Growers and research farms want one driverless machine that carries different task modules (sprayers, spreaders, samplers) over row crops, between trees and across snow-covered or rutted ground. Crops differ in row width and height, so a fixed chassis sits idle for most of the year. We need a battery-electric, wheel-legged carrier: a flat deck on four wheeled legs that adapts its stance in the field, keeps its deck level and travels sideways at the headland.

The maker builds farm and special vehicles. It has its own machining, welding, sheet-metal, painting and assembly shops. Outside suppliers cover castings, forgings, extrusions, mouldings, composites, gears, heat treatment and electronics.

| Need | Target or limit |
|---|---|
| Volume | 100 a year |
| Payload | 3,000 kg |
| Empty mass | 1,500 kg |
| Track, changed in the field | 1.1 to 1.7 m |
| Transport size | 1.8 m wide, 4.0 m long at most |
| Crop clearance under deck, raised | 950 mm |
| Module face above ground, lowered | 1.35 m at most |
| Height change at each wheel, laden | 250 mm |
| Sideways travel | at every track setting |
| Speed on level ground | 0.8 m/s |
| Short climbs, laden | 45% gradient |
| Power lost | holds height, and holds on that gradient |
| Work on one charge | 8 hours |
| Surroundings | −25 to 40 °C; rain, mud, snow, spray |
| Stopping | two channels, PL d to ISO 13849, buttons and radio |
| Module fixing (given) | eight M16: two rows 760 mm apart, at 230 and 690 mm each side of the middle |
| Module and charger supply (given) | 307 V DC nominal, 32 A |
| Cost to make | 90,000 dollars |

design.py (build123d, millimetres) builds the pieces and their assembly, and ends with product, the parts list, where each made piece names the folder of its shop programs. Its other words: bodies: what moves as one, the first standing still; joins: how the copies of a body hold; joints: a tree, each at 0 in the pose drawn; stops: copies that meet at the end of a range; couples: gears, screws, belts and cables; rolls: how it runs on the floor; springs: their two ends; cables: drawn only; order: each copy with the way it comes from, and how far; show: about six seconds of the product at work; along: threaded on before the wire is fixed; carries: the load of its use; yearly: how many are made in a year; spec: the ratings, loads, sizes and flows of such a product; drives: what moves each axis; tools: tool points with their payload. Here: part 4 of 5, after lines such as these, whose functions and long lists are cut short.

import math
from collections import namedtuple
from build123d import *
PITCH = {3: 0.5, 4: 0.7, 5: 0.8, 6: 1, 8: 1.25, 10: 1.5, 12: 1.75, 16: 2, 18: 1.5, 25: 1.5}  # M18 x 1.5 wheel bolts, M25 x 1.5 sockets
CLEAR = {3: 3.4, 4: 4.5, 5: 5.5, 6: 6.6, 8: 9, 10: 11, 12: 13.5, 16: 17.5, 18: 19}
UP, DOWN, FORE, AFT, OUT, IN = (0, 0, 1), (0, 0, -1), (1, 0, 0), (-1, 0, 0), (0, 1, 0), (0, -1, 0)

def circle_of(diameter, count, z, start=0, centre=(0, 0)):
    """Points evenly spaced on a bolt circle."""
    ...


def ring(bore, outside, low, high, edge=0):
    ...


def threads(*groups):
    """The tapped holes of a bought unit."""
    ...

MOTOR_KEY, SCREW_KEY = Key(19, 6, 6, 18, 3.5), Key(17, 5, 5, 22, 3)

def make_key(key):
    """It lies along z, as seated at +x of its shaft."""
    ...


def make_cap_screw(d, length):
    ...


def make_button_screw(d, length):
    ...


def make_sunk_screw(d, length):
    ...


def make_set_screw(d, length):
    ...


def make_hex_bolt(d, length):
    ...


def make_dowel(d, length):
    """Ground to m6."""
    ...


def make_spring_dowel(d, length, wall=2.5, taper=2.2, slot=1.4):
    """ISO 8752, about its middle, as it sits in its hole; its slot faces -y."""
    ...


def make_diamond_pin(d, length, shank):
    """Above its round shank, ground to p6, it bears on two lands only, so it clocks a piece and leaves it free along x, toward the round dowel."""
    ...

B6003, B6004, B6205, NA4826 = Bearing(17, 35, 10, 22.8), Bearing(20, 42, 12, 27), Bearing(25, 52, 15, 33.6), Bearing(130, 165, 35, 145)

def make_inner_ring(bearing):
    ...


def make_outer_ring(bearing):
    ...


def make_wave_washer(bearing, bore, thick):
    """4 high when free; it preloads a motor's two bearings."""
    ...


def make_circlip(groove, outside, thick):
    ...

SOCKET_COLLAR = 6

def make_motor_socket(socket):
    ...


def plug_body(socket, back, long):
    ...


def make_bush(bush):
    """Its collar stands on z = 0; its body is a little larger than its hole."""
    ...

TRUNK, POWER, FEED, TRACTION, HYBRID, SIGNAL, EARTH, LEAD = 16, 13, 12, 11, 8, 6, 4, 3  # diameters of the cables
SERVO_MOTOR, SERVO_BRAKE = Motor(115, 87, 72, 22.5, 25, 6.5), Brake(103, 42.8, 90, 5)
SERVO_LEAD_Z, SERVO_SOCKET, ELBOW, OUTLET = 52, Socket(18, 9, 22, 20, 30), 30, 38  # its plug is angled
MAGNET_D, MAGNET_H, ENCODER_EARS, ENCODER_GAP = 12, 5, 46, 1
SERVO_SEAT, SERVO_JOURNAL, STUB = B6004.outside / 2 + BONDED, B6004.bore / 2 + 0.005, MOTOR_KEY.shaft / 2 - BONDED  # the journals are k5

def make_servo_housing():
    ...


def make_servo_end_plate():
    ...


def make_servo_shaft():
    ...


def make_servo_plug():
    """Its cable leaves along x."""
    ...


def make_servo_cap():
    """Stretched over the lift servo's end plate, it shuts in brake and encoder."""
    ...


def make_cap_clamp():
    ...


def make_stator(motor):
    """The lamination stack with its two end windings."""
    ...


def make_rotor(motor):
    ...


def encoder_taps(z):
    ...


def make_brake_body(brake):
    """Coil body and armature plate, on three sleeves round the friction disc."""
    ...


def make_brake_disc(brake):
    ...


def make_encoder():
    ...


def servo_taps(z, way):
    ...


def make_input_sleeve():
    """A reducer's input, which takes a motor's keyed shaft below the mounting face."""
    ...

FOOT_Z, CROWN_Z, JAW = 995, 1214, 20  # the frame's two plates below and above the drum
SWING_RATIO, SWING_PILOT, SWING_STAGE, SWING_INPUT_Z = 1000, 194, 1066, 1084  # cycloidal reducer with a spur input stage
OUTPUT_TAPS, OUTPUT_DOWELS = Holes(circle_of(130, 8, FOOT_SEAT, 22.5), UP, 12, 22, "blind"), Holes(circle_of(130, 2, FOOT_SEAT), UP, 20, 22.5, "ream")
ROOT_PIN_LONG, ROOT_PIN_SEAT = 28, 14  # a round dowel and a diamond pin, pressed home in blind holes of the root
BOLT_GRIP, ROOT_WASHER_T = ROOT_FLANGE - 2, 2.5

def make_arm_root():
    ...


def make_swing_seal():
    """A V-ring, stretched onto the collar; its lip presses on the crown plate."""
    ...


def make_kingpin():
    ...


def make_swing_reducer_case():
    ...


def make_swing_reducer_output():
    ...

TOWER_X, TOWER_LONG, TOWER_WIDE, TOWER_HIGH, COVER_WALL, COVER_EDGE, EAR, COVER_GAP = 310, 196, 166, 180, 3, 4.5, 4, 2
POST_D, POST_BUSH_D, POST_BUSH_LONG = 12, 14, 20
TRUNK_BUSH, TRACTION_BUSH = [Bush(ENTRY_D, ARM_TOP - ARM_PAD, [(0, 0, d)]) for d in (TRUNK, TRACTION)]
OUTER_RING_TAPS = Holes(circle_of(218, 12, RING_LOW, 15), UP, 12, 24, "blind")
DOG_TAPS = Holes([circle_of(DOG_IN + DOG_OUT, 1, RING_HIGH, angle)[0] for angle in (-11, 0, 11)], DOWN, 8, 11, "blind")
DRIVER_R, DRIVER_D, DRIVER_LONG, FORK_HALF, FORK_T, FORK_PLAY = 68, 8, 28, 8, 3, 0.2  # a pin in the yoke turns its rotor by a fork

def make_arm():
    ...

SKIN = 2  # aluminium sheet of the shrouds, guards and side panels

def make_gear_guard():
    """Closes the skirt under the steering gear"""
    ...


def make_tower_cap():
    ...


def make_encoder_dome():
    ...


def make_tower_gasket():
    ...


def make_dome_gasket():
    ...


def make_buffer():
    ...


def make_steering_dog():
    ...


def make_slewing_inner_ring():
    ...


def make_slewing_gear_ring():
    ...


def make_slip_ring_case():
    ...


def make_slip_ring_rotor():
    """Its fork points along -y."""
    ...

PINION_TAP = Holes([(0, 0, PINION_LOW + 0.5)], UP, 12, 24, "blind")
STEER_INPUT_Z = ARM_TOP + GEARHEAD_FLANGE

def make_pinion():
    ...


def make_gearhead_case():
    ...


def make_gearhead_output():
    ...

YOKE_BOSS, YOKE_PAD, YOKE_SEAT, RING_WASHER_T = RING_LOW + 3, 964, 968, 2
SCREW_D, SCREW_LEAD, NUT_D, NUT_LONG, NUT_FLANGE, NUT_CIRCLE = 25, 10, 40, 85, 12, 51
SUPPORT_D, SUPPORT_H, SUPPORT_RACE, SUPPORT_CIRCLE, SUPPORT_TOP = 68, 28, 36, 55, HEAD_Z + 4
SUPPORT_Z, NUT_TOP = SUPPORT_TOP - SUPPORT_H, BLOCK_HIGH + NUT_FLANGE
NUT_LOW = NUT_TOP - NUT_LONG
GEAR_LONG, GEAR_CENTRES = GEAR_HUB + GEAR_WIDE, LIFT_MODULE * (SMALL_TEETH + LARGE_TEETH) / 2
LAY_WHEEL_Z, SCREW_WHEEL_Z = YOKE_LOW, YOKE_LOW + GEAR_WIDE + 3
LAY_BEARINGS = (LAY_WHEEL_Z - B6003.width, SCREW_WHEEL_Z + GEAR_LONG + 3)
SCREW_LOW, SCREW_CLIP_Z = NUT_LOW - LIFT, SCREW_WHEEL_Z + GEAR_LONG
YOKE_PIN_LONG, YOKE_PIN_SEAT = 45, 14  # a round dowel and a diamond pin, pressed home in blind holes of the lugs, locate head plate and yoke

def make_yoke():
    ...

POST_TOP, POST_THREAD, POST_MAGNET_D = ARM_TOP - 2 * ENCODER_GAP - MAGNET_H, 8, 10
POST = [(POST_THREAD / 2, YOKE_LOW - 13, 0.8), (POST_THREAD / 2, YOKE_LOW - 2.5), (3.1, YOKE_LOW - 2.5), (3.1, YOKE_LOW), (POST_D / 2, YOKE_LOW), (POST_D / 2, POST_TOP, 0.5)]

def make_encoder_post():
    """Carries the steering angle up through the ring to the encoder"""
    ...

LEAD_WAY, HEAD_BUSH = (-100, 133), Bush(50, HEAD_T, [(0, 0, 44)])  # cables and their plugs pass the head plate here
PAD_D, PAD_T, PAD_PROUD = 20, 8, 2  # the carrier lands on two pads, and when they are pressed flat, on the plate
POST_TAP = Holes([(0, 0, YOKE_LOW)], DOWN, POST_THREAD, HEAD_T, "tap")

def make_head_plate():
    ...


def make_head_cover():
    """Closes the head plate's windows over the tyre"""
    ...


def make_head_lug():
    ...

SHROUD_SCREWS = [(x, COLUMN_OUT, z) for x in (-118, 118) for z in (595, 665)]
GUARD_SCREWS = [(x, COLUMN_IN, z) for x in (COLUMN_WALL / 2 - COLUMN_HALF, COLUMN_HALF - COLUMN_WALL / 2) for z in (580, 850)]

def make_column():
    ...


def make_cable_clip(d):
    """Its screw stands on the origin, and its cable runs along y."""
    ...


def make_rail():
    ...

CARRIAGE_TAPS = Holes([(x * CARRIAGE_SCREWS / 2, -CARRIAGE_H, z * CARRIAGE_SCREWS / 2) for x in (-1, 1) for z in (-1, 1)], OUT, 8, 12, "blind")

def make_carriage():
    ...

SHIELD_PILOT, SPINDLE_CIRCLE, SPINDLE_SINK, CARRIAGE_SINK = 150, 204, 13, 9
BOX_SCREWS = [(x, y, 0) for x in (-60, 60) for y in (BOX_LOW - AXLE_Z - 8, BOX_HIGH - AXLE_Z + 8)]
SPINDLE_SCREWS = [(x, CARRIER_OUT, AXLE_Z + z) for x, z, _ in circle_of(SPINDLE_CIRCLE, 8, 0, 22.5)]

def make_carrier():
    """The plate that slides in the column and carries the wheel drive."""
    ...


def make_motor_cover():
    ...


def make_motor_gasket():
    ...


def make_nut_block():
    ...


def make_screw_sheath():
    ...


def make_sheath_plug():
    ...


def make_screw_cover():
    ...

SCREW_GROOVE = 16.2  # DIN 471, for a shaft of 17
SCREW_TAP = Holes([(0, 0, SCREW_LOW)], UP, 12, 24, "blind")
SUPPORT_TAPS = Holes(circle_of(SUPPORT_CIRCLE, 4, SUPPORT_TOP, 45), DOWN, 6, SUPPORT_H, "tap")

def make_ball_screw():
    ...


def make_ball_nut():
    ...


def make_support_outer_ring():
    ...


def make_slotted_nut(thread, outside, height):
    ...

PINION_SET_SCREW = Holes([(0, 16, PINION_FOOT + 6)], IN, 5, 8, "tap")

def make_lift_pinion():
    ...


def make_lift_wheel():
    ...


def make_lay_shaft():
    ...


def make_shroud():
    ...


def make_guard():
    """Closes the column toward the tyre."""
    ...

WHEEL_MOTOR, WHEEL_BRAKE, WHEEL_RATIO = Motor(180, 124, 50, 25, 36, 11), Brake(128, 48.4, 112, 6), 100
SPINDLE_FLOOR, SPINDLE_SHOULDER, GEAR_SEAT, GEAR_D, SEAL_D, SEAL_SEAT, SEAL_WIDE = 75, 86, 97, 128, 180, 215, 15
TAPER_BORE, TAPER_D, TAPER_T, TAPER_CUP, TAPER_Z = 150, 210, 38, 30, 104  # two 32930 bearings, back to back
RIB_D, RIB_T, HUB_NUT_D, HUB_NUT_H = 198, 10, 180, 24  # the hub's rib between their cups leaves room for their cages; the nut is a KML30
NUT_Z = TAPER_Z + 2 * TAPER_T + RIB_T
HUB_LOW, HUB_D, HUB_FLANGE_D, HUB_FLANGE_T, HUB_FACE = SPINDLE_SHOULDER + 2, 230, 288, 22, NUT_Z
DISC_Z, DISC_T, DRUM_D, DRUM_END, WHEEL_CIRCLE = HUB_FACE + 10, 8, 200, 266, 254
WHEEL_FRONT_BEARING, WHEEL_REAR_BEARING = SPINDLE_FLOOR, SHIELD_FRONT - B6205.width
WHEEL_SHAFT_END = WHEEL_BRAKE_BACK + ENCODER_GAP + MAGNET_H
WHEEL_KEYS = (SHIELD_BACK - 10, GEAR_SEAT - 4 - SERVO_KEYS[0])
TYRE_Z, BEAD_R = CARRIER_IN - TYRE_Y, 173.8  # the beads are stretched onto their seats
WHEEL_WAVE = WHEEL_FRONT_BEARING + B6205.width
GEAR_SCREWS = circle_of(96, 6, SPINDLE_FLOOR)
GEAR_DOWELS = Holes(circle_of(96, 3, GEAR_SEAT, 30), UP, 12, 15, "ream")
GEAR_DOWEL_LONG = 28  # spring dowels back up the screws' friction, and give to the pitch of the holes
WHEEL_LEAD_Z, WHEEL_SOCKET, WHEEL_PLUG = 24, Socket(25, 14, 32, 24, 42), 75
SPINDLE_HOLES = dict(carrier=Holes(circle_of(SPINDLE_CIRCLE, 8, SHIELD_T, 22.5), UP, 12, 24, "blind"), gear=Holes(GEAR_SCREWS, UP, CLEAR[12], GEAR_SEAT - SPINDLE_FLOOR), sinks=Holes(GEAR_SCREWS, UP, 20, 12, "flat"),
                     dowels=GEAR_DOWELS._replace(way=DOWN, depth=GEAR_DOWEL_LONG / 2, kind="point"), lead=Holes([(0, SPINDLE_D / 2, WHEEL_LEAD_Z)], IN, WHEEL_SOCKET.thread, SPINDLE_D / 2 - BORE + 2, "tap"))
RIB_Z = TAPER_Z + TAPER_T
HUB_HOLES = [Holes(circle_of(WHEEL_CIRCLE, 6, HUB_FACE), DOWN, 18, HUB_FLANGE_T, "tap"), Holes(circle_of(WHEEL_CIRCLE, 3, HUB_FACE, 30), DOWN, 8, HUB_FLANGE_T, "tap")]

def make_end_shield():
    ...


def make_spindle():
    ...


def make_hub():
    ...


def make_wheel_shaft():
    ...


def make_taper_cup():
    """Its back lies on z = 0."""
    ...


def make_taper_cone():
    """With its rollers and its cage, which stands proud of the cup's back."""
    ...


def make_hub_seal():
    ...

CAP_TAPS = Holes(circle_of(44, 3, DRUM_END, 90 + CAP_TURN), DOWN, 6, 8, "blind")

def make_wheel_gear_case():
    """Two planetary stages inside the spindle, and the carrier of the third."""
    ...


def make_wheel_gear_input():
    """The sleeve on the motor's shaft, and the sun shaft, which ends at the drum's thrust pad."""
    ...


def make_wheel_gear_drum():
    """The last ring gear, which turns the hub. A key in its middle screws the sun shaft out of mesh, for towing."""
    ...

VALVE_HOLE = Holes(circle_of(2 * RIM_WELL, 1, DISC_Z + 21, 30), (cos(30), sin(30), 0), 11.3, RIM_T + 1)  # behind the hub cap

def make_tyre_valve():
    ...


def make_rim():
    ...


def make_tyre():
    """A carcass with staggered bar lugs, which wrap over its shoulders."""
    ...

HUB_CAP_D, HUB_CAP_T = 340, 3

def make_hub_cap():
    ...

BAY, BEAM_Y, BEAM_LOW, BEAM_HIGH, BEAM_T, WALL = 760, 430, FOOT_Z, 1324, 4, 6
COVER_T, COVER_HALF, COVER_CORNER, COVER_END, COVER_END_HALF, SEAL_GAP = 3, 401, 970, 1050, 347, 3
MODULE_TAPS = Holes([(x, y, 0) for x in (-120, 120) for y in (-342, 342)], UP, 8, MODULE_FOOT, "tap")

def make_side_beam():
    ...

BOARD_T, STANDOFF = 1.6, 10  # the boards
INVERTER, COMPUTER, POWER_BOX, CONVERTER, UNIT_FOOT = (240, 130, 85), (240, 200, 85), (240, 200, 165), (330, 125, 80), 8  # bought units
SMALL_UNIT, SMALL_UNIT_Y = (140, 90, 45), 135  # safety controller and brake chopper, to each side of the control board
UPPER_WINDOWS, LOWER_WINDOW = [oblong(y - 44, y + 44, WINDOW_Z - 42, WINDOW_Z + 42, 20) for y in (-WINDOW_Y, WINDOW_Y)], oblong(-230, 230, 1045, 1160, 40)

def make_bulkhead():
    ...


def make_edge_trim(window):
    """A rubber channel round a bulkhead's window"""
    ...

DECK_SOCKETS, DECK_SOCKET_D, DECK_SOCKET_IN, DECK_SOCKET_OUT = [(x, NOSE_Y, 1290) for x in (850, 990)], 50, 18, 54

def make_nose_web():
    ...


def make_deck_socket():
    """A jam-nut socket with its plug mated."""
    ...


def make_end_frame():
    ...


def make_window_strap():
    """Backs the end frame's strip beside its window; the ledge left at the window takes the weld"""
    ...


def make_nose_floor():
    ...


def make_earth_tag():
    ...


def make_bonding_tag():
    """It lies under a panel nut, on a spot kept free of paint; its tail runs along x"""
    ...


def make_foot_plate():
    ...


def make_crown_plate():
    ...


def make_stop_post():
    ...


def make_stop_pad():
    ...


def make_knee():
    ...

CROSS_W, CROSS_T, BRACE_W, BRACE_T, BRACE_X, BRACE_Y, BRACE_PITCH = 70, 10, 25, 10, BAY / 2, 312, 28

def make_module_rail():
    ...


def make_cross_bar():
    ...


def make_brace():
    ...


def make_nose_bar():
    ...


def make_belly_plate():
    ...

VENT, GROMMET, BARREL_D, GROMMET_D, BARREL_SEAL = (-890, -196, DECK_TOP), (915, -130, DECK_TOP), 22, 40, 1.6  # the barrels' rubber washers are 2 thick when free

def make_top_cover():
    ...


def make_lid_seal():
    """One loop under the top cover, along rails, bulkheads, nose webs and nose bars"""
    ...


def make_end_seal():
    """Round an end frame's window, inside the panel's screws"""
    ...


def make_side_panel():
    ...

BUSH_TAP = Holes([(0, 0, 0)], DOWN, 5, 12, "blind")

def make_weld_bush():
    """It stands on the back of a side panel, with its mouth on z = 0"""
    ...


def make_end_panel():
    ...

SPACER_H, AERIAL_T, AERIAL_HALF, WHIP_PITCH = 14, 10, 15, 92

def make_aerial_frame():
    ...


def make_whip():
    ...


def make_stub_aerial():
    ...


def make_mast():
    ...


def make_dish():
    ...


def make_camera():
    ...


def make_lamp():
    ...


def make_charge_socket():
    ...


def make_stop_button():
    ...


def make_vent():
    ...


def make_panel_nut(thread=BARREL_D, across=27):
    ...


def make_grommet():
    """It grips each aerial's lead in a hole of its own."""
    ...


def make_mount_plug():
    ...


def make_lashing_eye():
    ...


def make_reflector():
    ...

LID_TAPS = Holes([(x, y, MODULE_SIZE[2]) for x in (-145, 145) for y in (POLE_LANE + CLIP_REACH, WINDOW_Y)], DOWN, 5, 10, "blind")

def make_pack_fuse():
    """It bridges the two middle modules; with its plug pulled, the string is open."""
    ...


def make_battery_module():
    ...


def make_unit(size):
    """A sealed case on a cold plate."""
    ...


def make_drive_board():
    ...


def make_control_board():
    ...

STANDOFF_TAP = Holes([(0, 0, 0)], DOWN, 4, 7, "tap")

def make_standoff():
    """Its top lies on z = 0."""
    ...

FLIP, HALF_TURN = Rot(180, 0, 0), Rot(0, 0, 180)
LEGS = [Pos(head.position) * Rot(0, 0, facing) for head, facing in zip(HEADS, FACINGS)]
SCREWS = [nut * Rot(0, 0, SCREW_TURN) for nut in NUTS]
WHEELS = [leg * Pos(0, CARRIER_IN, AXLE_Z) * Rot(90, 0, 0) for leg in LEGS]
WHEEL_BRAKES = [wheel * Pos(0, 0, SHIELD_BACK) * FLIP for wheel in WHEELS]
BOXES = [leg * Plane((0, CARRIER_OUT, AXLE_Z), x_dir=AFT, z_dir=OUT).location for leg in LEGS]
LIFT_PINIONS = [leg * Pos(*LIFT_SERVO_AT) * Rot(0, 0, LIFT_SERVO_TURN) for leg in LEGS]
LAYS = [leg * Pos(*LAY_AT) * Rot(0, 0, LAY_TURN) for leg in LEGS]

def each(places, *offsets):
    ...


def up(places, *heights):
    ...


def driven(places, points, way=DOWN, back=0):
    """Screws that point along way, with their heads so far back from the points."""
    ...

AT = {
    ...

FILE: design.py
    "Screw key": up(SCREWS, SCREW_WHEEL_Z + GEAR_LONG / 2), "Screw circlip": up(SCREWS, SCREW_CLIP_Z),
    "Lift wheel": [at * Pos(0, 0, z) for pair in zip(LAYS, SCREWS) for at, z in zip(pair, (LAY_WHEEL_Z, SCREW_WHEEL_Z))],
    "Lay shaft": LAYS, "Lay key": up(LAYS, LAY_WHEEL_Z + GEAR_LONG / 2), "Lay inner ring": up(LAYS, *LAY_BEARINGS), "Lay outer ring": up(LAYS, *LAY_BEARINGS),
    "Lift pinion": LIFT_PINIONS, "Pinion set screw": driven(LIFT_PINIONS, [(0, STUB, PINION_SET_SCREW.at[0][2])], IN, 6),
    "Shroud": LEGS, "Shroud screw": driven(LEGS, SHROUD_SCREWS, IN, SKIN), "Guard": LEGS, "Guard screw": driven(LEGS, GUARD_SCREWS, OUT, SKIN),
    "Motor gasket": BOXES, "Motor cover washer": driven(BOXES, BOX_SCREWS), "Motor cover": up(BOXES, COVER_GAP), "Motor cover screw": driven(BOXES, BOX_SCREWS, DOWN, COVER_GAP + EAR),
    "Wheel socket": driven(WHEELS, SPINDLE_HOLES["lead"].at, IN), "Wheel plug": driven(WHEELS, SPINDLE_HOLES["lead"].at, IN),
    "Gear case dowel": each(WHEELS, *[Plane(at, x_dir=(*at[:2], 0)).location for at in GEAR_DOWELS.at]),  # each slot faces along the load

    "End shield": WHEELS, "Spindle": WHEELS, "Spindle screw": driven(LEGS, SPINDLE_SCREWS, IN, -SPINDLE_SINK), "Wheel stator": WHEELS, "Wheel rotor": WHEELS, "Wheel shaft": WHEELS, "Wheel wave washer": up(WHEELS, WHEEL_WAVE),
    "Wheel inner ring": up(WHEELS, WHEEL_FRONT_BEARING, WHEEL_REAR_BEARING), "Wheel outer ring": up(WHEELS, WHEEL_FRONT_BEARING, WHEEL_REAR_BEARING), "Wheel key": up(WHEELS, *WHEEL_KEYS),
    "Wheel brake": WHEEL_BRAKES, "Wheel brake disc": WHEEL_BRAKES, "Wheel brake screw": driven(WHEEL_BRAKES, circle_of(WHEEL_BRAKE.circle, 3, WHEEL_BRAKE.length, 90)),
    "Wheel magnet": up(WHEELS, WHEEL_SHAFT_END - MAGNET_H), "Wheel encoder": up(WHEEL_BRAKES, WHEEL_BRAKE.length), "Wheel encoder screw": driven(WHEEL_BRAKES, encoder_taps(WHEEL_BRAKE.length).at, DOWN, 3),
    "Wheel gear case": WHEELS, "Wheel gear drum": WHEELS, "Wheel gear input": each(WHEELS, Pos(0, 0, GEAR_SEAT - 4) * FLIP), "Gear case screw": driven(WHEELS, GEAR_SCREWS, UP, -SPINDLE_HOLES["sinks"].depth),
    "Hub": WHEELS, "Hub seal": up(WHEELS, HUB_LOW), "Hub nut": up(WHEELS, NUT_Z), "Drum screw": driven(WHEELS, HUB_HOLES[1].at, DOWN, DISC_Z - HUB_FACE),
    **{name: each(WHEELS, Pos(0, 0, RIB_Z) * FLIP, Pos(0, 0, RIB_Z + RIB_T)) for name in ("Taper cup", "Taper cone")},
    "Rim": WHEELS, "Tyre valve": driven(WHEELS, VALVE_HOLE.at, VALVE_HOLE.way), "Tyre": up(WHEELS, TYRE_Z), "Wheel bolt": driven(WHEELS, HUB_HOLES[0].at, DOWN, DISC_Z + DISC_T - HUB_FACE),
    "Hub cap": each(WHEELS, Pos(0, 0, DRUM_END)), "Hub cap screw": driven(WHEELS, CAP_TAPS.at, DOWN, HUB_CAP_T),
}


def placed(name, piece):
    return [place * piece for place in AT[name]]


if __name__ == "__main__":
    assembly = Compound(children=[
        *placed("Side beam", make_side_beam()),  # Side beam
        *placed("Bulkhead", make_bulkhead()),  # Bulkhead
        *placed("Nose web", make_nose_web()),  # Nose web
        *placed("End frame", make_end_frame()),  # End frame
        *placed("Window strap", make_window_strap()),  # Window strap
        *placed("Nose floor", make_nose_floor()),  # Nose floor
        *placed("Foot plate", make_foot_plate()),  # Foot plate
        *placed("Crown plate", make_crown_plate()),  # Crown plate
        *placed("Module rail", make_module_rail()),  # Module rail
        *placed("Cross bar", make_cross_bar()),  # Cross bar
        *placed("Nose bar", make_nose_bar()),  # Nose bar
        *placed("Knee", make_knee()),  # Knee
        *placed("Stop post", make_stop_post()),  # Stop post
        *placed("Stop pad", make_stop_pad()),  # Stop pad
        *placed("Brace", make_brace()),  # Brace
        *placed("Brace screw", make_sunk_screw(10, 20)),  # Brace screw
        *placed("Brace dowel", make_dowel(12, BRACE_T + CROSS_T)),  # Brace dowel
        *placed("Belly plate", make_belly_plate()),  # Belly plate
        *placed("Top cover", make_top_cover()),  # Top cover
        *placed("Cover screw", make_button_screw(6, 20)),  # Cover screw
        *placed("Lid seal", make_lid_seal()),  # Lid seal
        *placed("End seal", make_end_seal()),  # End seal
        *placed("Cover washer", ring(6.4, 17, 0, SEAL_GAP)),  # Cover washer
        *placed("Cover spacer", ring(CLEAR[6], 20, 0, BRACE_T + SEAL_GAP)),  # Cover spacer
        *placed("End washer", ring(6.4, 17, 0, SEAL_GAP)),  # End washer
        *placed("Mount washer", ring(17, 30, 0, SEAL_GAP)),  # Mount washer
        *placed("Upper edge trim", make_edge_trim(UPPER_WINDOWS[0])),  # Upper edge trim
        *placed("Lower edge trim", make_edge_trim(LOWER_WINDOW)),  # Lower edge trim
        *placed("Earth tag", make_earth_tag()),  # Earth tag
        *placed("Earth screw", make_cap_screw(6, 8)),  # Earth screw
        *placed("Bonding tag", make_bonding_tag()),  # Bonding tag
        *placed("Mount plug", make_mount_plug()),  # Mount plug
        *placed("Side panel", make_side_panel()),  # Side panel
        *placed("Panel screw", make_cap_screw(5, 12)),  # Panel screw
        *placed("Weld bush", make_weld_bush()),  # Weld bush
        *placed("End panel", make_end_panel()),  # End panel
        *placed("End screw", make_button_screw(6, 12)),  # End screw
        *placed("Reflector", make_reflector()),  # Reflector
        *placed("Lashing eye", make_lashing_eye()),  # Lashing eye
        *placed("Camera", make_camera()),  # Camera
        *placed("Stop button", make_stop_button()),  # Stop button
        *placed("Lamp", make_lamp()),  # Lamp
        *placed("Power socket", make_charge_socket()),  # Power socket
        *placed("Vent", make_vent()),  # Vent
        *placed("Panel seal", ring(BARREL_D, 30, 0, 2)),  # Panel seal
        *placed("Vent seal", ring(BARREL_D, 30, 0, 2)),  # Vent seal
        *placed("Panel nut", make_panel_nut()),  # Panel nut
        *placed("Vent nut", make_panel_nut()),  # Vent nut
        *placed("Grommet", make_grommet()),  # Grommet
        *placed("Aerial frame", make_aerial_frame()),  # Aerial frame
        *placed("Spacer", ring(CLEAR[6], 20, 0, SPACER_H)),  # Spacer
        *placed("Aerial screw", make_cap_screw(6, 50)),  # Aerial screw
        *placed("Whip", make_whip()),  # Whip
        *placed("Stub aerial", make_stub_aerial()),  # Stub aerial
        *placed("Mast", make_mast()),  # Mast
        *placed("Satellite aerial", make_dish()),  # Satellite aerial
        *placed("Battery module", make_battery_module()),  # Battery module
        *placed("Module screw", make_button_screw(8, 20)),  # Module screw
        *placed("Pack fuse", make_pack_fuse()),  # Pack fuse
        *placed("Pack fuse screw", make_button_screw(5, 10)),  # Pack fuse screw
        *placed("Pole clip", make_cable_clip(POWER)),  # Pole clip
        *placed("Pole clip screw", make_button_screw(5, 10)),  # Pole clip screw
        *placed("Inverter", make_unit(INVERTER)),  # Inverter
        *placed("Computer", make_unit(COMPUTER)),  # Computer
        *placed("Power box", make_unit(POWER_BOX)),  # Power box
        *placed("Converter", make_unit(CONVERTER)),  # Converter
        *placed("Unit screw", make_cap_screw(6, 14)),  # Unit screw
        *placed("Converter screw", make_cap_screw(6, 14)),  # Converter screw
        *placed("Safety controller", make_unit(SMALL_UNIT)),  # Safety controller
        *placed("Brake chopper", make_unit(SMALL_UNIT)),  # Brake chopper
        *placed("Small unit screw", make_cap_screw(6, 14)),  # Small unit screw
        *placed("Drive board", make_drive_board()),  # Drive board
        *placed("Drive standoff", make_standoff()),  # Drive standoff
        *placed("Drive board screw", make_cap_screw(4, 6)),  # Drive board screw
        *placed("Control board", make_control_board()),  # Control board
        *placed("Control standoff", make_standoff()),  # Control standoff
        *placed("Control board screw", make_cap_screw(4, 6)),  # Control board screw
        *placed("Deck socket", make_deck_socket()),  # Deck socket
        *placed("Traction socket", make_deck_socket()),  # Traction socket
        *placed("Socket nut", make_panel_nut(DECK_SOCKET_D, 57)),  # Socket nut
        *placed("Servo housing", make_servo_housing()),  # Servo housing
        *placed("Servo stator", make_stator(SERVO_MOTOR)),  # Servo stator
        *placed("Servo rotor", make_rotor(SERVO_MOTOR)),  # Servo rotor
        *placed("Servo shaft", make_servo_shaft()),  # Servo shaft
        *placed("Servo end plate", make_servo_end_plate()),  # Servo end plate
        *placed("Servo inner ring", make_inner_ring(B6004)),  # Servo inner ring
        *placed("Servo outer ring", make_outer_ring(B6004)),  # Servo outer ring
        *placed("Servo key", make_key(MOTOR_KEY)),  # Servo key
        *placed("Servo brake", make_brake_body(SERVO_BRAKE)),  # Servo brake
        *placed("Servo brake disc", make_brake_disc(SERVO_BRAKE)),  # Servo brake disc
        *placed("Servo brake screw", make_cap_screw(5, 55)),  # Servo brake screw
        *placed("Servo magnet", ring(0, MAGNET_D, 0, MAGNET_H)),  # Servo magnet
        *placed("Servo encoder", make_encoder()),  # Servo encoder
        *placed("Servo encoder screw", make_cap_screw(3, 8)),  # Servo encoder screw
        *placed("Tie screw", make_cap_screw(5, 85)),  # Tie screw
        *placed("Servo wave washer", make_wave_washer(B6004, 35, 0.5)),  # Servo wave washer
        *placed("Servo socket", make_motor_socket(SERVO_SOCKET)),  # Servo socket
        *placed("Servo plug", make_servo_plug()),  # Servo plug
        *placed("Servo cap", make_servo_cap()),  # Servo cap
        *placed("Cap clamp", make_cap_clamp()),  # Cap clamp
        *placed("Arm root", make_arm_root()),  # Arm root
        *placed("Swing reducer case", make_swing_reducer_case()),  # Swing reducer case
        *placed("Swing reducer output", make_swing_reducer_output()),  # Swing reducer output
        *placed("Swing reducer input", make_input_sleeve()),  # Swing reducer input
        *placed("Case screw", make_cap_screw(12, 35)),  # Case screw
        *placed("Output screw", make_cap_screw(12, 40)),  # Output screw
        *placed("Output washer", ring(13, 37, 0, 3)),  # Output washer
        *placed("Swing dowel", make_dowel(20, 40)),  # Swing dowel
        *placed("Kingpin", make_kingpin()),  # Kingpin
        *placed("Kingpin screw", make_cap_screw(10, 30)),  # Kingpin screw
        *placed("Kingpin inner ring", ring(NA4826.bore, NA4826.race, 0, NA4826.width, 1)),  # Kingpin inner ring
        *placed("Kingpin outer ring", ring(NA4826.race + 0.1, NA4826.outside, 0, NA4826.width, 0.3)),  # Kingpin outer ring
        *placed("Swing seal", make_swing_seal()),  # Swing seal
        *placed("Arm", make_arm()),  # Arm
        *placed("Root washer", ring(17, 28, 0, ROOT_WASHER_T)),  # Root washer
        *placed("Root bolt", make_cap_screw(16, 60)),  # Root bolt
        *placed("Root dowel", make_dowel(12, ROOT_PIN_LONG)),  # Root dowel
        *placed("Root diamond pin", make_diamond_pin(12, ROOT_PIN_LONG, ROOT_PIN_SEAT)),  # Root diamond pin
        *placed("Trunk bush", make_bush(TRUNK_BUSH)),  # Trunk bush
        *placed("Traction bush", make_bush(TRACTION_BUSH)),  # Traction bush
        *placed("Swing buffer", make_buffer()),  # Swing buffer
        *placed("Tower cap", make_tower_cap()),  # Tower cap
        *placed("Tower screw", make_button_screw(5, 16)),  # Tower screw
        *placed("Encoder dome", make_encoder_dome()),  # Encoder dome
        *placed("Dome screw", make_button_screw(5, 16)),  # Dome screw
        *placed("Tower gasket", make_tower_gasket()),  # Tower gasket
        *placed("Tower washer", ring(5.3, 15, 0, COVER_GAP)),  # Tower washer
        *placed("Dome gasket", make_dome_gasket()),  # Dome gasket
        *placed("Dome washer", ring(5.3, 15, 0, COVER_GAP)),  # Dome washer
        *placed("Post bush", ring(POST_D + 0.06, POST_BUSH_D + 0.04, -POST_BUSH_LONG, 0, 0.4)),  # Post bush
        *placed("Steering encoder", make_encoder()),  # Steering encoder
        *placed("Steering encoder screw", make_cap_screw(3, 10)),  # Steering encoder screw
        *placed("Steering magnet", ring(0, POST_MAGNET_D, 0, MAGNET_H)),  # Steering magnet
        *placed("Encoder post", make_encoder_post()),  # Encoder post
        *placed("Gearhead case", make_gearhead_case()),  # Gearhead case
        *placed("Gearhead input", make_input_sleeve()),  # Gearhead input
        *placed("Gearhead output", make_gearhead_output()),  # Gearhead output
        *placed("Gearhead screw", make_cap_screw(8, 30)),  # Gearhead screw
        *placed("Pinion", make_pinion()),  # Pinion
        *placed("Pinion washer", ring(13.5, 58, 0, 3)),  # Pinion washer
        *placed("Pinion bolt", make_hex_bolt(12, 25)),  # Pinion bolt
        *placed("Slewing inner ring", make_slewing_inner_ring()),  # Slewing inner ring
        *placed("Slewing gear ring", make_slewing_gear_ring()),  # Slewing gear ring
        *placed("Steering dog", make_steering_dog()),  # Steering dog
        *placed("Dog screw", make_sunk_screw(8, 20)),  # Dog screw
        *placed("Slip ring case", make_slip_ring_case()),  # Slip ring case
        *placed("Slip ring rotor", make_slip_ring_rotor()),  # Slip ring rotor
        *placed("Slip ring screw", make_button_screw(5, 16)),  # Slip ring screw
        *placed("Slip ring pin", make_spring_dowel(DRIVER_D, DRIVER_LONG, wall=1.5, taper=2)),  # Slip ring pin
        *placed("Gear guard", make_gear_guard()),  # Gear guard
        *placed("Gear guard screw", make_button_screw(4, 10)),  # Gear guard screw
        *placed("Inner ring screw", make_cap_screw(12, 50)),  # Inner ring screw
        *placed("Gear ring washer", ring(13, 20, 0, RING_WASHER_T)),  # Gear ring washer
        *placed("Gear ring screw", make_cap_screw(12, 50)),  # Gear ring screw
        *placed("Yoke", make_yoke()),  # Yoke
        *placed("Head plate", make_head_plate()),  # Head plate
        *placed("Column", make_column()),  # Column
        *placed("Head lug", make_head_lug()),  # Head lug
        *placed("Yoke bolt", make_cap_screw(12, 65)),  # Yoke bolt
        *placed("Yoke screw", make_cap_screw(12, 40)),  # Yoke screw
        *placed("Yoke pin", make_dowel(10, YOKE_PIN_LONG)),  # Yoke pin
        *placed("Yoke diamond pin", make_diamond_pin(10, YOKE_PIN_LONG, YOKE_PIN_SEAT)),  # Yoke diamond pin
        *placed("Head bush", make_bush(HEAD_BUSH)),  # Head bush
        *placed("Cable clip", make_cable_clip(TRACTION)),  # Cable clip
        *placed("Clip screw", make_button_screw(5, 10)),  # Clip screw
        *placed("Rail", make_rail()),  # Rail
        *placed("Rail screw", make_cap_screw(8, 22)),  # Rail screw
        *placed("Carriage", make_carriage()),  # Carriage
        *placed("Carriage screw", make_cap_screw(8, 25)),  # Carriage screw
        *placed("Carrier", make_carrier()),  # Carrier
        *placed("Nut block", make_nut_block()),  # Nut block
        *placed("Block screw", make_cap_screw(12, 70)),  # Block screw
        *placed("Ball screw", make_ball_screw()),  # Ball screw
        *placed("Ball nut", make_ball_nut()),  # Ball nut
        *placed("Nut screw", make_cap_screw(6, 25)),  # Nut screw
        *placed("Stop washer", ring(13, 37, 0, 3)),  # Stop washer
        *placed("Stop bolt", make_hex_bolt(12, 25)),  # Stop bolt
        *placed("Lift buffer", ring(0, PAD_D, 0, PAD_T, 0.5)),  # Lift buffer
        *placed("Screw cover", make_screw_cover()),  # Screw cover
        *placed("Screw sheath", make_screw_sheath()),  # Screw sheath
        *placed("Sheath plug", make_sheath_plug()),  # Sheath plug
        *placed("Support inner ring", ring(20, SUPPORT_RACE, SUPPORT_Z, SUPPORT_TOP)),  # Support inner ring
        *placed("Support outer ring", make_support_outer_ring()),  # Support outer ring
        *placed("Support screw", make_cap_screw(6, 30)),  # Support screw
        *placed("Screw lock nut", make_slotted_nut(20, 32, 12)),  # Screw lock nut
        *placed("Screw key", make_key(SCREW_KEY)),  # Screw key
        *placed("Screw circlip", make_circlip(SCREW_GROOVE, 21, 1)),  # Screw circlip
        *placed("Lift pinion", make_lift_pinion()),  # Lift pinion
        *placed("Pinion set screw", make_set_screw(5, 6)),  # Pinion set screw
        *placed("Lift wheel", make_lift_wheel()),  # Lift wheel
        *placed("Lay shaft", make_lay_shaft()),  # Lay shaft
        *placed("Lay key", make_key(SCREW_KEY)),  # Lay key
        *placed("Lay inner ring", make_inner_ring(B6003)),  # Lay inner ring
        *placed("Lay outer ring", make_outer_ring(B6003)),  # Lay outer ring
        *placed("Head cover", make_head_cover()),  # Head cover
        *placed("Head cover screw", make_button_screw(5, 12)),  # Head cover screw
        *placed("Shroud", make_shroud()),  # Shroud
        *placed("Shroud screw", make_button_screw(6, 10)),  # Shroud screw
        *placed("Guard", make_guard()),  # Guard
        *placed("Guard screw", make_button_screw(5, 12)),  # Guard screw
        *placed("Motor cover", make_motor_cover()),  # Motor cover
        *placed("Motor cover screw", make_button_screw(5, 16)),  # Motor cover screw
        *placed("Motor gasket", make_motor_gasket()),  # Motor gasket
        *placed("Motor cover washer", ring(5.3, 15, 0, COVER_GAP)),  # Motor cover washer
        *placed("Wheel socket", make_motor_socket(WHEEL_SOCKET)),  # Wheel socket
        *placed("Wheel plug", plug_body(WHEEL_SOCKET, 30, WHEEL_PLUG)),  # Wheel plug
        *placed("Wheel wave washer", make_wave_washer(B6205, 43.5, 0.6)),  # Wheel wave washer
        *placed("Gear case dowel", make_spring_dowel(12, GEAR_DOWEL_LONG)),  # Gear case dowel
        *placed("End shield", make_end_shield()),  # End shield
        *placed("Spindle", make_spindle()),  # Spindle
        *placed("Spindle screw", make_cap_screw(12, 40)),  # Spindle screw
        *placed("Wheel stator", make_stator(WHEEL_MOTOR)),  # Wheel stator
        *placed("Wheel rotor", make_rotor(WHEEL_MOTOR)),  # Wheel rotor
        *placed("Wheel shaft", make_wheel_shaft()),  # Wheel shaft
        *placed("Wheel inner ring", make_inner_ring(B6205)),  # Wheel inner ring
        *placed("Wheel outer ring", make_outer_ring(B6205)),  # Wheel outer ring
        *placed("Wheel key", make_key(MOTOR_KEY)),  # Wheel key
        *placed("Wheel brake", make_brake_body(WHEEL_BRAKE)),  # Wheel brake
        *placed("Wheel brake disc", make_brake_disc(WHEEL_BRAKE)),  # Wheel brake disc
        *placed("Wheel brake screw", make_cap_screw(6, 60)),  # Wheel brake screw
        *placed("Wheel magnet", ring(0, MAGNET_D, 0, MAGNET_H)),  # Wheel magnet
        *placed("Wheel encoder", make_encoder()),  # Wheel encoder
        *placed("Wheel encoder screw", make_cap_screw(3, 8)),  # Wheel encoder screw
        *placed("Wheel gear case", make_wheel_gear_case()),  # Wheel gear case
        *placed("Wheel gear drum", make_wheel_gear_drum()),  # Wheel gear drum
        *placed("Wheel gear input", make_wheel_gear_input()),  # Wheel gear input
        *placed("Gear case screw", make_cap_screw(12, 30)),  # Gear case screw
        *placed("Hub", make_hub()),  # Hub
        *placed("Hub seal", make_hub_seal()),  # Hub seal
        *placed("Hub nut", make_slotted_nut(TAPER_BORE, HUB_NUT_D, HUB_NUT_H)),  # Hub nut
        *placed("Drum screw", make_sunk_screw(8, 25)),  # Drum screw
        *placed("Taper cup", make_taper_cup()),  # Taper cup
        *placed("Taper cone", make_taper_cone()),  # Taper cone
        *placed("Rim", make_rim()),  # Rim
        *placed("Tyre", make_tyre()),  # Tyre
        *placed("Tyre valve", make_tyre_valve()),  # Tyre valve
        *placed("Wheel bolt", make_hex_bolt(18, 40)),  # Wheel bolt
        *placed("Hub cap", make_hub_cap()),  # Hub cap
        *placed("Hub cap screw", make_button_screw(6, 10)),  # Hub cap screw
    ])

# ---------------------------------------------------------------- the product
STEEL, SHEET, CAST_ALUMINIUM = "structural steel S355", "aluminium 5052-H32", "aluminium A356"
GREY, SLATE, DARK, BLACK, RUBBER, BLACK_STEEL = "#5d6572 paint", "#3c404b paint", "#26282e paint", "black plastic", "black rubber", "blackened steel"
SERVO_NAME = "frameless servo motor 115 x 25, 48 V 15 A, 4.3 N m at 1300 rpm"
WHEEL_MOTOR_NAME = "frameless traction motor 180 x 36, 307 V, 22 N m, 2600 rpm, with winding thermistor"
SERVO_BRAKE_NAME, WHEEL_BRAKE_NAME = "spring-applied brake 8 N m, 24 V, bore 19, 103 x 42.8", "spring-applied brake 23 N m, 24 V, bore 19, 128 x 48.4"
ENCODER_NAME = "on-axis absolute magnetic encoder head 36, multi-turn, 5 V"
SWING_GEAR_NAME = "cycloidal reducer with input stage and main bearing, 1000 to 1, 2000 N m at 15 rpm, 3500 N m at 2 rpm, 5000 N m to start and stop"
GEARHEAD_NAME = "planetary gearbox 126, three stages, 125 to 1, 550 N m, splined shaft"
WHEEL_GEAR_NAME = "planetary hub reducer, three stages, 100 to 1, 2000 N m"
RING_NAME = "crossed roller slewing bearing 115 x 270, sealed, with outside gear, module 5, 52 teeth, rollers 12, static 180 kN or 16 kN m"
SLIP_NAME = "flanged through-bore slip ring 20 x 70 x 150 with fork and cable tails, 630 V, 7 ways of 30 A (60 A for 30 s) and 16 of 5 A, IP65, -40 to 80 C"
TAPER_NAME = "taper roller bearing 32930, 150 x 210 x 38"
BALL_SCREW_NAME, SUPPORT_NAME = "ball screw and nut 25 x 10, thread 438 long, 29 kN, static 71.5 kN", "double-row angular contact thrust bearing 20 x 68 x 28, bolted, sealed, 26 kN, static 47 kN"


def made(folder, material, finish, **more):
    return {"folder": folder, "material": material, "finish": finish, **more}


def bought(name, material, finish, grams, **more):
    return {"bought": name, "material": material, "finish": finish, "grams": grams, **more}


def ball_bearing(number, size, grams):
    return bought(f"deep-groove ball bearing {number}-2RS C3, {size.bore} x {size.outside} x {size.width}", "bearing steel 100Cr6", "steel", grams)


def outside_thread(d, start, end, pitch=None):
    return {"male": True, "d": d, "pitch": pitch or PITCH[d], "from": [0, 0, start], "to": [0, 0, end]}


def inside_thread(d, start, end, pitch):
    return {**outside_thread(d, start, end, pitch), "male": False}


def socket_threads(socket):
    return [outside_thread(socket.thread, 0, -socket.stub), outside_thread(socket.barrel, SOCKET_COLLAR, socket.proud, 1.5)]


def plug_thread(socket):
    return [inside_thread(socket.barrel, SOCKET_COLLAR, socket.proud + 1, 1.5)]


DECK_BARREL = [outside_thread(DECK_SOCKET_D, 0, -DECK_SOCKET_IN, 1.5)]
BARREL, STUD = [outside_thread(BARREL_D, 0, -18, 1.5)], [outside_thread(8, 0, -AERIAL_T)]
STANDOFF_THREADS = [outside_thread(4, -STANDOFF, -STANDOFF - WALL), *threads(STANDOFF_TAP)]
PIECES = {
    "Side beam": made("side_beam", STEEL, DARK),
    "Bulkhead": made("bulkhead", STEEL, DARK),
    "Nose web": made("nose_web", STEEL, DARK),
    "End frame": made("end_frame", STEEL, DARK),
    "Window strap": made("window_strap", STEEL, DARK),
    "Nose floor": made("nose_floor", STEEL, DARK),
    "Foot plate": made("foot_plate", STEEL, DARK),
    "Crown plate": made("crown_plate", STEEL, DARK),
    "Module rail": made("module_rail", STEEL, DARK),
    "Cross bar": made("cross_bar", STEEL, DARK),
    "Nose bar": made("nose_bar", STEEL, DARK),
    "Knee": made("knee", STEEL, DARK),
    "Stop post": made("stop_post", STEEL, DARK),

    "Stop pad": made("stop_pad", STEEL, DARK),
    "Brace": made("brace", STEEL, DARK),
    "Brace screw": {"bought": "ISO10642 M10x20"},
    "Brace dowel": bought("hardened dowel pin ISO 8734 12 m6 x 20", "hardened steel", "steel", 17),
    "Belly plate": made("belly_plate", SHEET, DARK),
    "Top cover": made("top_cover", SHEET, GREY),
    "Cover screw": {"bought": "ISO7380 M6x20", "finish": BLACK_STEEL},
    "Lid seal": bought("self-adhesive EPDM foam sealing strip 6 x 4.5, 5.6 m", "foam", RUBBER, 23),
    "End seal": bought("self-adhesive EPDM foam sealing strip 6 x 4.5, 1.37 m", "foam", RUBBER, 6),
    "Cover washer": bought("thick washer DIN 7349 M6, 6.4 x 17 x 3", "steel", "zinc steel", 5),
    "Cover spacer": bought("aluminium spacer 6.6 x 20 x 13", "aluminium", "aluminium", 10),
    "End washer": bought("thick washer DIN 7349 M6, 6.4 x 17 x 3", "steel", "zinc steel", 5),
    "Mount washer": {"bought": "ISO7089 M16"},
    "Upper edge trim": bought("rubber edge trim for 6 mm plate, 310 long", "rubber EPDM", RUBBER, 12),
    "Lower edge trim": bought("rubber edge trim for 6 mm plate, 1080 long", "rubber EPDM", RUBBER, 42),
    "Earth tag": bought("crimp ring terminal M6, 4-6 mm2", "copper", "tin", 3),
    "Earth screw": {"bought": "ISO4762 M6x8", "finish": BLACK_STEEL},
    "Bonding tag": bought("earthing tag for an M22 barrel", "brass", "tin", 6),
    "Mount plug": bought("flat-head blanking screw M16 x 25", "steel", GREY, 48, threads=[outside_thread(16, 0, -25)]),
    "Side panel": made("side_panel", SHEET, SLATE),
    "Panel screw": {"bought": "ISO4762 M5x12", "finish": BLACK_STEEL},
    "Weld bush": bought("weld-on threaded bush 10 x 20, M5", "aluminium 5052-H32", SLATE, 4, threads=threads(BUSH_TAP)),
    "End panel": made("end_panel", SHEET, DARK),
    "End screw": {"bought": "ISO7380 M6x12", "finish": BLACK_STEEL},
    "Reflector": bought("self-adhesive reflector 228 x 32", "acrylic", "white plastic", 40),
    "Lashing eye": bought("swivelling eye bolt M16, 1500 kg in every direction", "steel", "zinc steel", 260, threads=[outside_thread(16, 0, -JAW)]),
    "Camera": bought("stereo depth camera 24 V 5 W, IP67, M22 barrel", "aluminium", BLACK, 260, threads=BARREL),
    "Stop button": bought("emergency stop button 22 mm, two break contacts, IP67", "PA6", "#8a1c1c plastic", 70, threads=BARREL),
    "Lamp": bought("LED marker lamp 24 V 2 W, IP67, M22 barrel", "PC", "white plastic", 60, threads=BARREL),
    "Power socket": bought("capped DC socket 400 V 32 A with pilot contact, for charger or module, IP67", "PA6", BLACK, 220, threads=BARREL),
    "Vent": bought("pressure vent M22, IP67", "PA6", BLACK, 25, threads=BARREL),
    "Panel seal": bought("rubber sealing washer 22 x 30 x 2", "rubber EPDM", RUBBER, 1),
    "Vent seal": bought("rubber sealing washer 22 x 30 x 2", "rubber EPDM", RUBBER, 1),
    "Panel nut": bought("panel nut M22 x 1.5", "brass", "nickel", 12, threads=[inside_thread(BARREL_D, 0, 6, 1.5)]),
    "Vent nut": bought("panel nut M22 x 1.5", "brass", "nickel", 12, threads=[inside_thread(BARREL_D, 0, 6, 1.5)]),
    "Grommet": bought("multi-hole sealing grommet for a 40 hole, ten leads of 3", "rubber EPDM", RUBBER, 15),
    "Aerial frame": made("aerial_frame", SHEET, DARK),
    "Spacer": bought("aluminium spacer 6.6 x 20 x 14", "aluminium", DARK, 10),
    "Aerial screw": {"bought": "ISO4762 M6x50", "finish": BLACK_STEEL},
    "Whip": bought("glass-fibre whip aerial, 560 long, 50 ohm, M8 stud", "glass fibre", BLACK, 140, threads=STUD),
    "Stub aerial": bought("stub aerial for LTE and WLAN, M8 stud", "ASA", BLACK, 45, threads=STUD),
    "Mast": bought("mast aerial for the radio stop, 400 long, M8 stud", "glass fibre", BLACK, 260, threads=STUD),
    "Satellite aerial": bought("RTK satellite aerial 130, M8 stud", "ASA", "light grey plastic", 380, threads=STUD),
    "Battery module": bought("lithium iron phosphate battery module 76.8 V 140 Ah, heated, with protection board and thermistors", "cells in an aluminium case", "aluminium", 75000, threads=threads(MODULE_TAPS, LID_TAPS)),
    "Module screw": {"bought": "ISO7380 M8x20", "finish": BLACK_STEEL},
    "Pack fuse": bought("mid-pack service plug with fuse, 500 V DC 160 A, breaks 20 kA", "PA6", "#d8691c plastic", 350),
    "Pack fuse screw": {"bought": "ISO7380 M5x10", "finish": BLACK_STEEL},
    "Pole clip": bought("rubber-lined P-clip 13, M5", "stainless steel 304", RUBBER, 7),
    "Pole clip screw": {"bought": "ISO7380 M5x10", "finish": BLACK_STEEL},
    "Inverter": bought("traction inverter 400 V 60 A with brake output and safe torque off", "aluminium", "aluminium", 2800),
    "Computer": bought("navigation computer 24 V 60 W with RTK receiver, inertial unit and radios", "aluminium", "black paint", 3200),
    "Power box": bought("power box 400 V: service disconnect, 125 A fuse, a fuse for each output, two main contactors with mirror contacts, a two-pole contactor for each socket, precharge, insulation monitor, battery manager", "aluminium", "#d8691c paint", 7000),
    "Converter": bought("isolated two-way DC converter 307 V to 48 V 6 kW and 24 V 1 kW, with fused outputs", "aluminium", "aluminium", 5500),
    "Unit screw": {"bought": "ISO4762 M6x14", "finish": BLACK_STEEL},
    "Converter screw": {"bought": "ISO4762 M6x14", "finish": BLACK_STEEL},
    "Safety controller": bought("safety controller 24 V with radio-stop receiver, two channels, four force-guided outputs, PL d", "aluminium", "#c9a227 paint", 550),
    "Brake chopper": bought("brake chopper 52 V 60 A with its resistor, 20 kJ", "aluminium", "aluminium", 900),
    "Small unit screw": {"bought": "ISO4762 M6x14", "finish": BLACK_STEEL},
    "Drive board": made("drive_board", "FR4", "green"),
    "Drive standoff": bought("hexagon standoff M4 x 10, male and female", "brass", "nickel", 4, threads=STANDOFF_THREADS),
    "Drive board screw": {"bought": "ISO4762 M4x6", "finish": BLACK_STEEL},
    "Control board": made("control_board", "FR4", "green"),
    "Control standoff": bought("hexagon standoff M4 x 10, male and female", "brass", "nickel", 4, threads=STANDOFF_THREADS),
    "Control board screw": {"bought": "ISO4762 M4x6", "finish": BLACK_STEEL},
    "Deck socket": bought("hybrid socket M50 x 1.5 with O-ring and plug, key A, 10 contacts of 48 A and 20 of 5 A, IP67", "aluminium", "nickel", 260, threads=DECK_BARREL),
    "Traction socket": bought("hybrid socket M50 x 1.5 with O-ring and plug, key B, 630 V, 4 contacts of 75 A and 10 of 5 A, IP67", "aluminium", "nickel", 260, threads=DECK_BARREL),
    "Socket nut": bought("panel nut M50 x 1.5", "brass", "nickel", 43, threads=[inside_thread(DECK_SOCKET_D, 0, 6, 1.5)]),
    "Servo housing": made("servo_housing", "aluminium 6061-T6", "aluminium"),
    "Servo stator": bought(SERVO_NAME, "laminated steel and copper", "copper", 924),
    "Servo rotor": bought(SERVO_NAME, "steel with magnets", "nickel", 367),
    "Servo shaft": made("servo_shaft", "steel C45", "steel"),
    "Servo end plate": made("servo_end_plate", "steel C45", "steel"),
    "Servo inner ring": ball_bearing(6004, B6004, 34),
    "Servo outer ring": ball_bearing(6004, B6004, 35),
    "Servo key": bought("parallel key DIN 6885 A 6 x 6 x 18", "steel", "steel", 5),
    "Servo brake": bought(SERVO_BRAKE_NAME, "steel", "zinc steel", 1356, threads=threads(encoder_taps(SERVO_BRAKE.length))),
    "Servo brake disc": bought(SERVO_BRAKE_NAME, "steel hub, lined disc", "black paint", 144),
    "Servo brake screw": {"bought": "ISO4762 M5x55", "finish": BLACK_STEEL},
    "Servo magnet": {"bought": "MAGNET 12x5"},
    "Servo encoder": bought(ENCODER_NAME, "zinc", BLACK, 35),
    "Servo encoder screw": {"bought": "ISO4762 M3x8", "finish": BLACK_STEEL},
    "Tie screw": {"bought": "ISO4762 M5x85", "finish": BLACK_STEEL},
    "Servo wave washer": bought("wave spring washer for bearing 6004, 41.6 x 35 x 0.5, 75 N", "spring steel", BLACK_STEEL, 1.6, flexible=True),
    "Servo socket": bought("keyed hybrid motor socket, M18 x 1.5, 4 contacts of 48 A and 6 of 5 A, IP67", "zinc", "nickel", 40, threads=socket_threads(SERVO_SOCKET)),
    "Servo plug": bought("keyed hybrid angle plug, 4 contacts of 48 A and 6 of 5 A, IP67", "zinc", "nickel", 85, threads=plug_thread(SERVO_SOCKET)),
    "Servo cap": bought("rubber end cap for a 134 tube, 65 deep", "rubber EPDM", RUBBER, 70),
    "Cap clamp": bought("stepless band clamp 137 x 7", "stainless steel 304", "stainless steel", 15),
    "Arm root": made("arm_root", CAST_ALUMINIUM, DARK),
    "Swing reducer case": bought(SWING_GEAR_NAME, "steel", BLACK_STEEL, 9500, threads=threads(servo_taps(SWING_INPUT_Z, DOWN))),
    "Swing reducer output": bought(SWING_GEAR_NAME, "steel", "steel", 8000, threads=threads(OUTPUT_TAPS)),
    "Swing reducer input": bought(SWING_GEAR_NAME, "steel", "steel", 230),
    "Case screw": {"bought": "ISO4762 M12x35", "finish": BLACK_STEEL},
    "Output screw": {"bought": "ISO4762 M12x40", "finish": BLACK_STEEL},
    "Output washer": bought("large washer DIN 9021 M12", "steel", "zinc steel", 22),
    "Swing dowel": bought("hardened dowel pin ISO 8735 20 m6 x 40, tapped for pulling", "hardened steel", "steel", 92),
    "Kingpin": made("kingpin", "aluminium 6061-T6", DARK),
    "Kingpin screw": {"bought": "ISO4762 M10x30", "finish": "zinc steel"},
    "Kingpin inner ring": bought("needle bearing inner ring IR 130 x 145 x 35, for clearance C3", "bearing steel 100Cr6", "steel", 880),
    "Kingpin outer ring": bought("needle roller bearing RNA4826, 145 x 165 x 35", "bearing steel 100Cr6", "steel", 1000),
    "Swing seal": bought("V-ring seal VL-180", "rubber NBR", RUBBER, 28),
    "Arm": made("arm", CAST_ALUMINIUM, GREY),
    "Root washer": bought("hardened washer ISO 7092 M16, 300 HV, 17 x 28 x 2.5", "hardened steel", BLACK_STEEL, 7.6),
    "Root bolt": {"bought": "ISO4762 M16x60", "finish": BLACK_STEEL},
    "Root dowel": {"bought": "ISO2338 12x28"},
    "Root diamond pin": bought("hardened diamond locating pin 12 x 28, shank p6 x 14", "hardened steel", "steel", 21),
    "Trunk bush": bought("slit rubber cable bush for a 44 hole, cable 16", "rubber EPDM", RUBBER, 32),
    "Traction bush": bought("slit rubber cable bush for a 44 hole, cable 11", "rubber EPDM", RUBBER, 34),
    "Swing buffer": bought("polyurethane stop buffer 50 x 15, 92 Shore A, M10 stud", "polyurethane on a steel plate", RUBBER, 80, threads=[outside_thread(10, 0, -12)]),
    "Tower cap": made("tower_cap", "ASA", "#2c3038 plastic"),
    "Tower screw": {"bought": "ISO7380 M5x16", "finish": BLACK_STEEL},
    "Encoder dome": made("encoder_dome", "ASA", "light grey plastic"),
    "Dome screw": {"bought": "ISO7380 M5x16", "finish": BLACK_STEEL},
    "Tower gasket": made("tower_gasket", "foam", RUBBER),
    "Tower washer": bought("thick washer DIN 7349 M5, 5.3 x 15 x 2", "steel", "zinc steel", 2),
    "Dome gasket": made("dome_gasket", "foam", RUBBER),
    "Dome washer": bought("thick washer DIN 7349 M5, 5.3 x 15 x 2", "steel", "zinc steel", 2),
    "Post bush": bought("PTFE-lined plain bush 12 x 14 x 20", "bronze", "bronze", 6),
    "Steering encoder": bought(ENCODER_NAME, "zinc", BLACK, 35),
    "Steering encoder screw": {"bought": "ISO4762 M3x10", "finish": BLACK_STEEL},
    "Steering magnet": {"bought": "MAGNET 10x5"},
    "Encoder post": made("encoder_post", "stainless steel 303", "stainless steel", threads=[outside_thread(POST_THREAD, POST[0][1], POST[1][1])]),
    "Gearhead case": bought(GEARHEAD_NAME, "steel", BLACK_STEEL, 6500, threads=threads(servo_taps(STEER_INPUT_Z, DOWN))),
    "Gearhead input": bought(GEARHEAD_NAME, "steel", "steel", 230),
    "Gearhead output": bought(GEARHEAD_NAME, "steel", "steel", 3000, threads=threads(PINION_TAP)),
    "Gearhead screw": {"bought": "ISO4762 M8x30", "finish": BLACK_STEEL},
    "Pinion": made("pinion", "alloy steel 42CrMo4", "steel"),
    "Pinion washer": bought("shaft end washer 13.5 x 58 x 3", "steel", "zinc steel", 59),
    "Pinion bolt": {"bought": "ISO4017 M12x25"},
    "Slewing inner ring": bought(RING_NAME, "bearing steel", "steel", 3900),
    "Slewing gear ring": bought(RING_NAME, "bearing steel", "steel", 8300, threads=threads(OUTER_RING_TAPS, DOG_TAPS)),
    "Steering dog": made("steering_dog", STEEL, "zinc steel"),
    "Dog screw": {"bought": "ISO10642 M8x20"},
    "Slip ring case": bought(SLIP_NAME, "aluminium", "aluminium", 500),
    "Slip ring rotor": bought(SLIP_NAME, "aluminium", "aluminium", 550),
    "Slip ring screw": {"bought": "ISO7380 M5x16", "finish": BLACK_STEEL},
    "Slip ring pin": bought("slotted spring pin ISO 8752 8 x 28, heavy duty", "spring steel", "oiled spring steel", 6),
    "Gear guard": made("gear_guard", SHEET, DARK),
    "Gear guard screw": {"bought": "ISO7380 M4x10", "finish": BLACK_STEEL},
    "Inner ring screw": {"bought": "ISO4762 M12x50", "finish": BLACK_STEEL},
    "Gear ring washer": bought("hardened washer ISO 7092 M12, 300 HV, 13 x 20 x 2", "hardened steel", BLACK_STEEL, 2.8),
    "Gear ring screw": {"bought": "ISO4762 M12x50", "finish": BLACK_STEEL},
    "Yoke": made("yoke", CAST_ALUMINIUM, SLATE),
    "Head plate": made("head_plate", "aluminium 7075-T6", SLATE, threads=threads(POST_TAP)),
    "Column": made("column", STEEL, SLATE),
    "Head lug": made("head_lug", STEEL, SLATE),
    "Yoke bolt": {"bought": "ISO4762 M12x65", "finish": BLACK_STEEL},
    "Yoke screw": {"bought": "ISO4762 M12x40", "finish": BLACK_STEEL},
    "Yoke pin": bought("hardened dowel pin ISO 8734 10 m6 x 45", "hardened steel", "steel", 28),
    "Yoke diamond pin": bought("hardened diamond locating pin 10 x 45, shank p6 x 14", "hardened steel", "steel", 21),
    "Head bush": bought("rubber cable bush for a 50 hole, bore 44", "rubber EPDM", RUBBER, 10),
    "Cable clip": bought("rubber-lined P-clip 11, M5", "stainless steel 304", RUBBER, 6),
    "Clip screw": {"bought": "ISO7380 M5x10", "finish": BLACK_STEEL},
    "Rail": bought("roller profile rail 30, 600 long, hard-chromed, with hole caps", "bearing steel", "steel", 2640),
    "Rail screw": {"bought": "ISO4762 M8x22", "finish": BLACK_STEEL},
    "Carriage": bought("roller carriage for profile rail 30, with double seals and scrapers, 39.3 kN, static 82.5 kN", "bearing steel", "steel", 900, threads=threads(CARRIAGE_TAPS)),
    "Carriage screw": {"bought": "ISO4762 M8x25", "finish": BLACK_STEEL},
    "Carrier": made("carrier", "aluminium 7075-T6", DARK),
    "Nut block": made("nut_block", "aluminium 7075-T6", DARK),
    "Block screw": {"bought": "ISO4762 M12x70", "finish": BLACK_STEEL},
    "Ball screw": bought(BALL_SCREW_NAME, "bearing steel", "steel", 1800, threads=[outside_thread(SCREW_D, SCREW_LOW, SUPPORT_Z, SCREW_LEAD), outside_thread(20, SUPPORT_TOP, SCREW_WHEEL_Z, 1), *threads(SCREW_TAP)]),
    "Ball nut": bought(BALL_SCREW_NAME, "bearing steel", "steel", 572, threads=[inside_thread(SCREW_D, NUT_LOW, NUT_TOP, SCREW_LEAD)]),
    "Nut screw": {"bought": "ISO4762 M6x25", "finish": BLACK_STEEL},
    "Stop washer": bought("large washer DIN 9021 M12", "steel", "zinc steel", 22),
    "Stop bolt": {"bought": "ISO4017 M12x25"},
    "Lift buffer": bought("self-adhesive polyurethane buffer 20 x 8", "TPU", "#c9a227 plastic", 3),
    "Screw cover": bought("spiral spring cover for a 25 screw, 30 to 400 long, 40 N", "stainless spring steel 301", "stainless steel", 220),
    "Screw sheath": made("screw_sheath", "aluminium 6063-T6", DARK),
    "Sheath plug": bought("rubber plug for a 45 x 2 tube", "rubber NBR", RUBBER, 10),
    "Support inner ring": bought(SUPPORT_NAME, "bearing steel 100Cr6", "steel", 140),
    "Support outer ring": bought(SUPPORT_NAME, "bearing steel 100Cr6", "steel", 470, threads=threads(SUPPORT_TAPS)),
    "Support screw": {"bought": "ISO4762 M6x30", "finish": BLACK_STEEL},
    "Screw lock nut": bought("slotted lock nut M20 x 1", "steel", BLACK_STEEL, 40, threads=[inside_thread(20, 0, 12, 1)]),
    "Screw key": bought("parallel key DIN 6885 A 5 x 5 x 22", "steel", "steel", 4),
    "Screw circlip": bought("circlip DIN 471 17 x 1", "spring steel", BLACK_STEEL, 1, flexible=True),
    "Lift pinion": made("lift_pinion", "alloy steel 42CrMo4", "steel"),
    "Pinion set screw": {"bought": "ISO4026 M5x6"},
    "Lift wheel": made("lift_wheel", "alloy steel 42CrMo4", "steel"),
    "Lay shaft": made("lay_shaft", "alloy steel 42CrMo4", "steel"),
    "Lay key": bought("parallel key DIN 6885 A 5 x 5 x 22", "steel", "steel", 4),
    "Lay inner ring": ball_bearing(6003, B6003, 19),
    "Lay outer ring": ball_bearing(6003, B6003, 20),
    "Head cover": made("head_cover", SHEET, SLATE),
    "Head cover screw": {"bought": "ISO7380 M5x12", "finish": BLACK_STEEL},
    "Shroud": made("shroud", SHEET, GREY),
    "Shroud screw": {"bought": "ISO7380 M6x10", "finish": BLACK_STEEL},
    "Guard": made("guard", SHEET, SLATE),
    "Guard screw": {"bought": "ISO7380 M5x12", "finish": BLACK_STEEL},
    "Motor cover": made("motor_cover", "ASA", "#4a4c56 plastic"),
    "Motor cover screw": {"bought": "ISO7380 M5x16", "finish": BLACK_STEEL},
    "Motor gasket": made("motor_gasket", "foam", RUBBER),
    "Motor cover washer": bought("thick washer DIN 7349 M5, 5.3 x 15 x 2", "steel", "zinc steel", 2),
    "Wheel socket": bought("keyed hybrid motor socket, M25 x 1.5, 630 V, 4 contacts of 75 A and 10 of 5 A, IP67", "zinc", "nickel", 90, threads=socket_threads(WHEEL_SOCKET)),
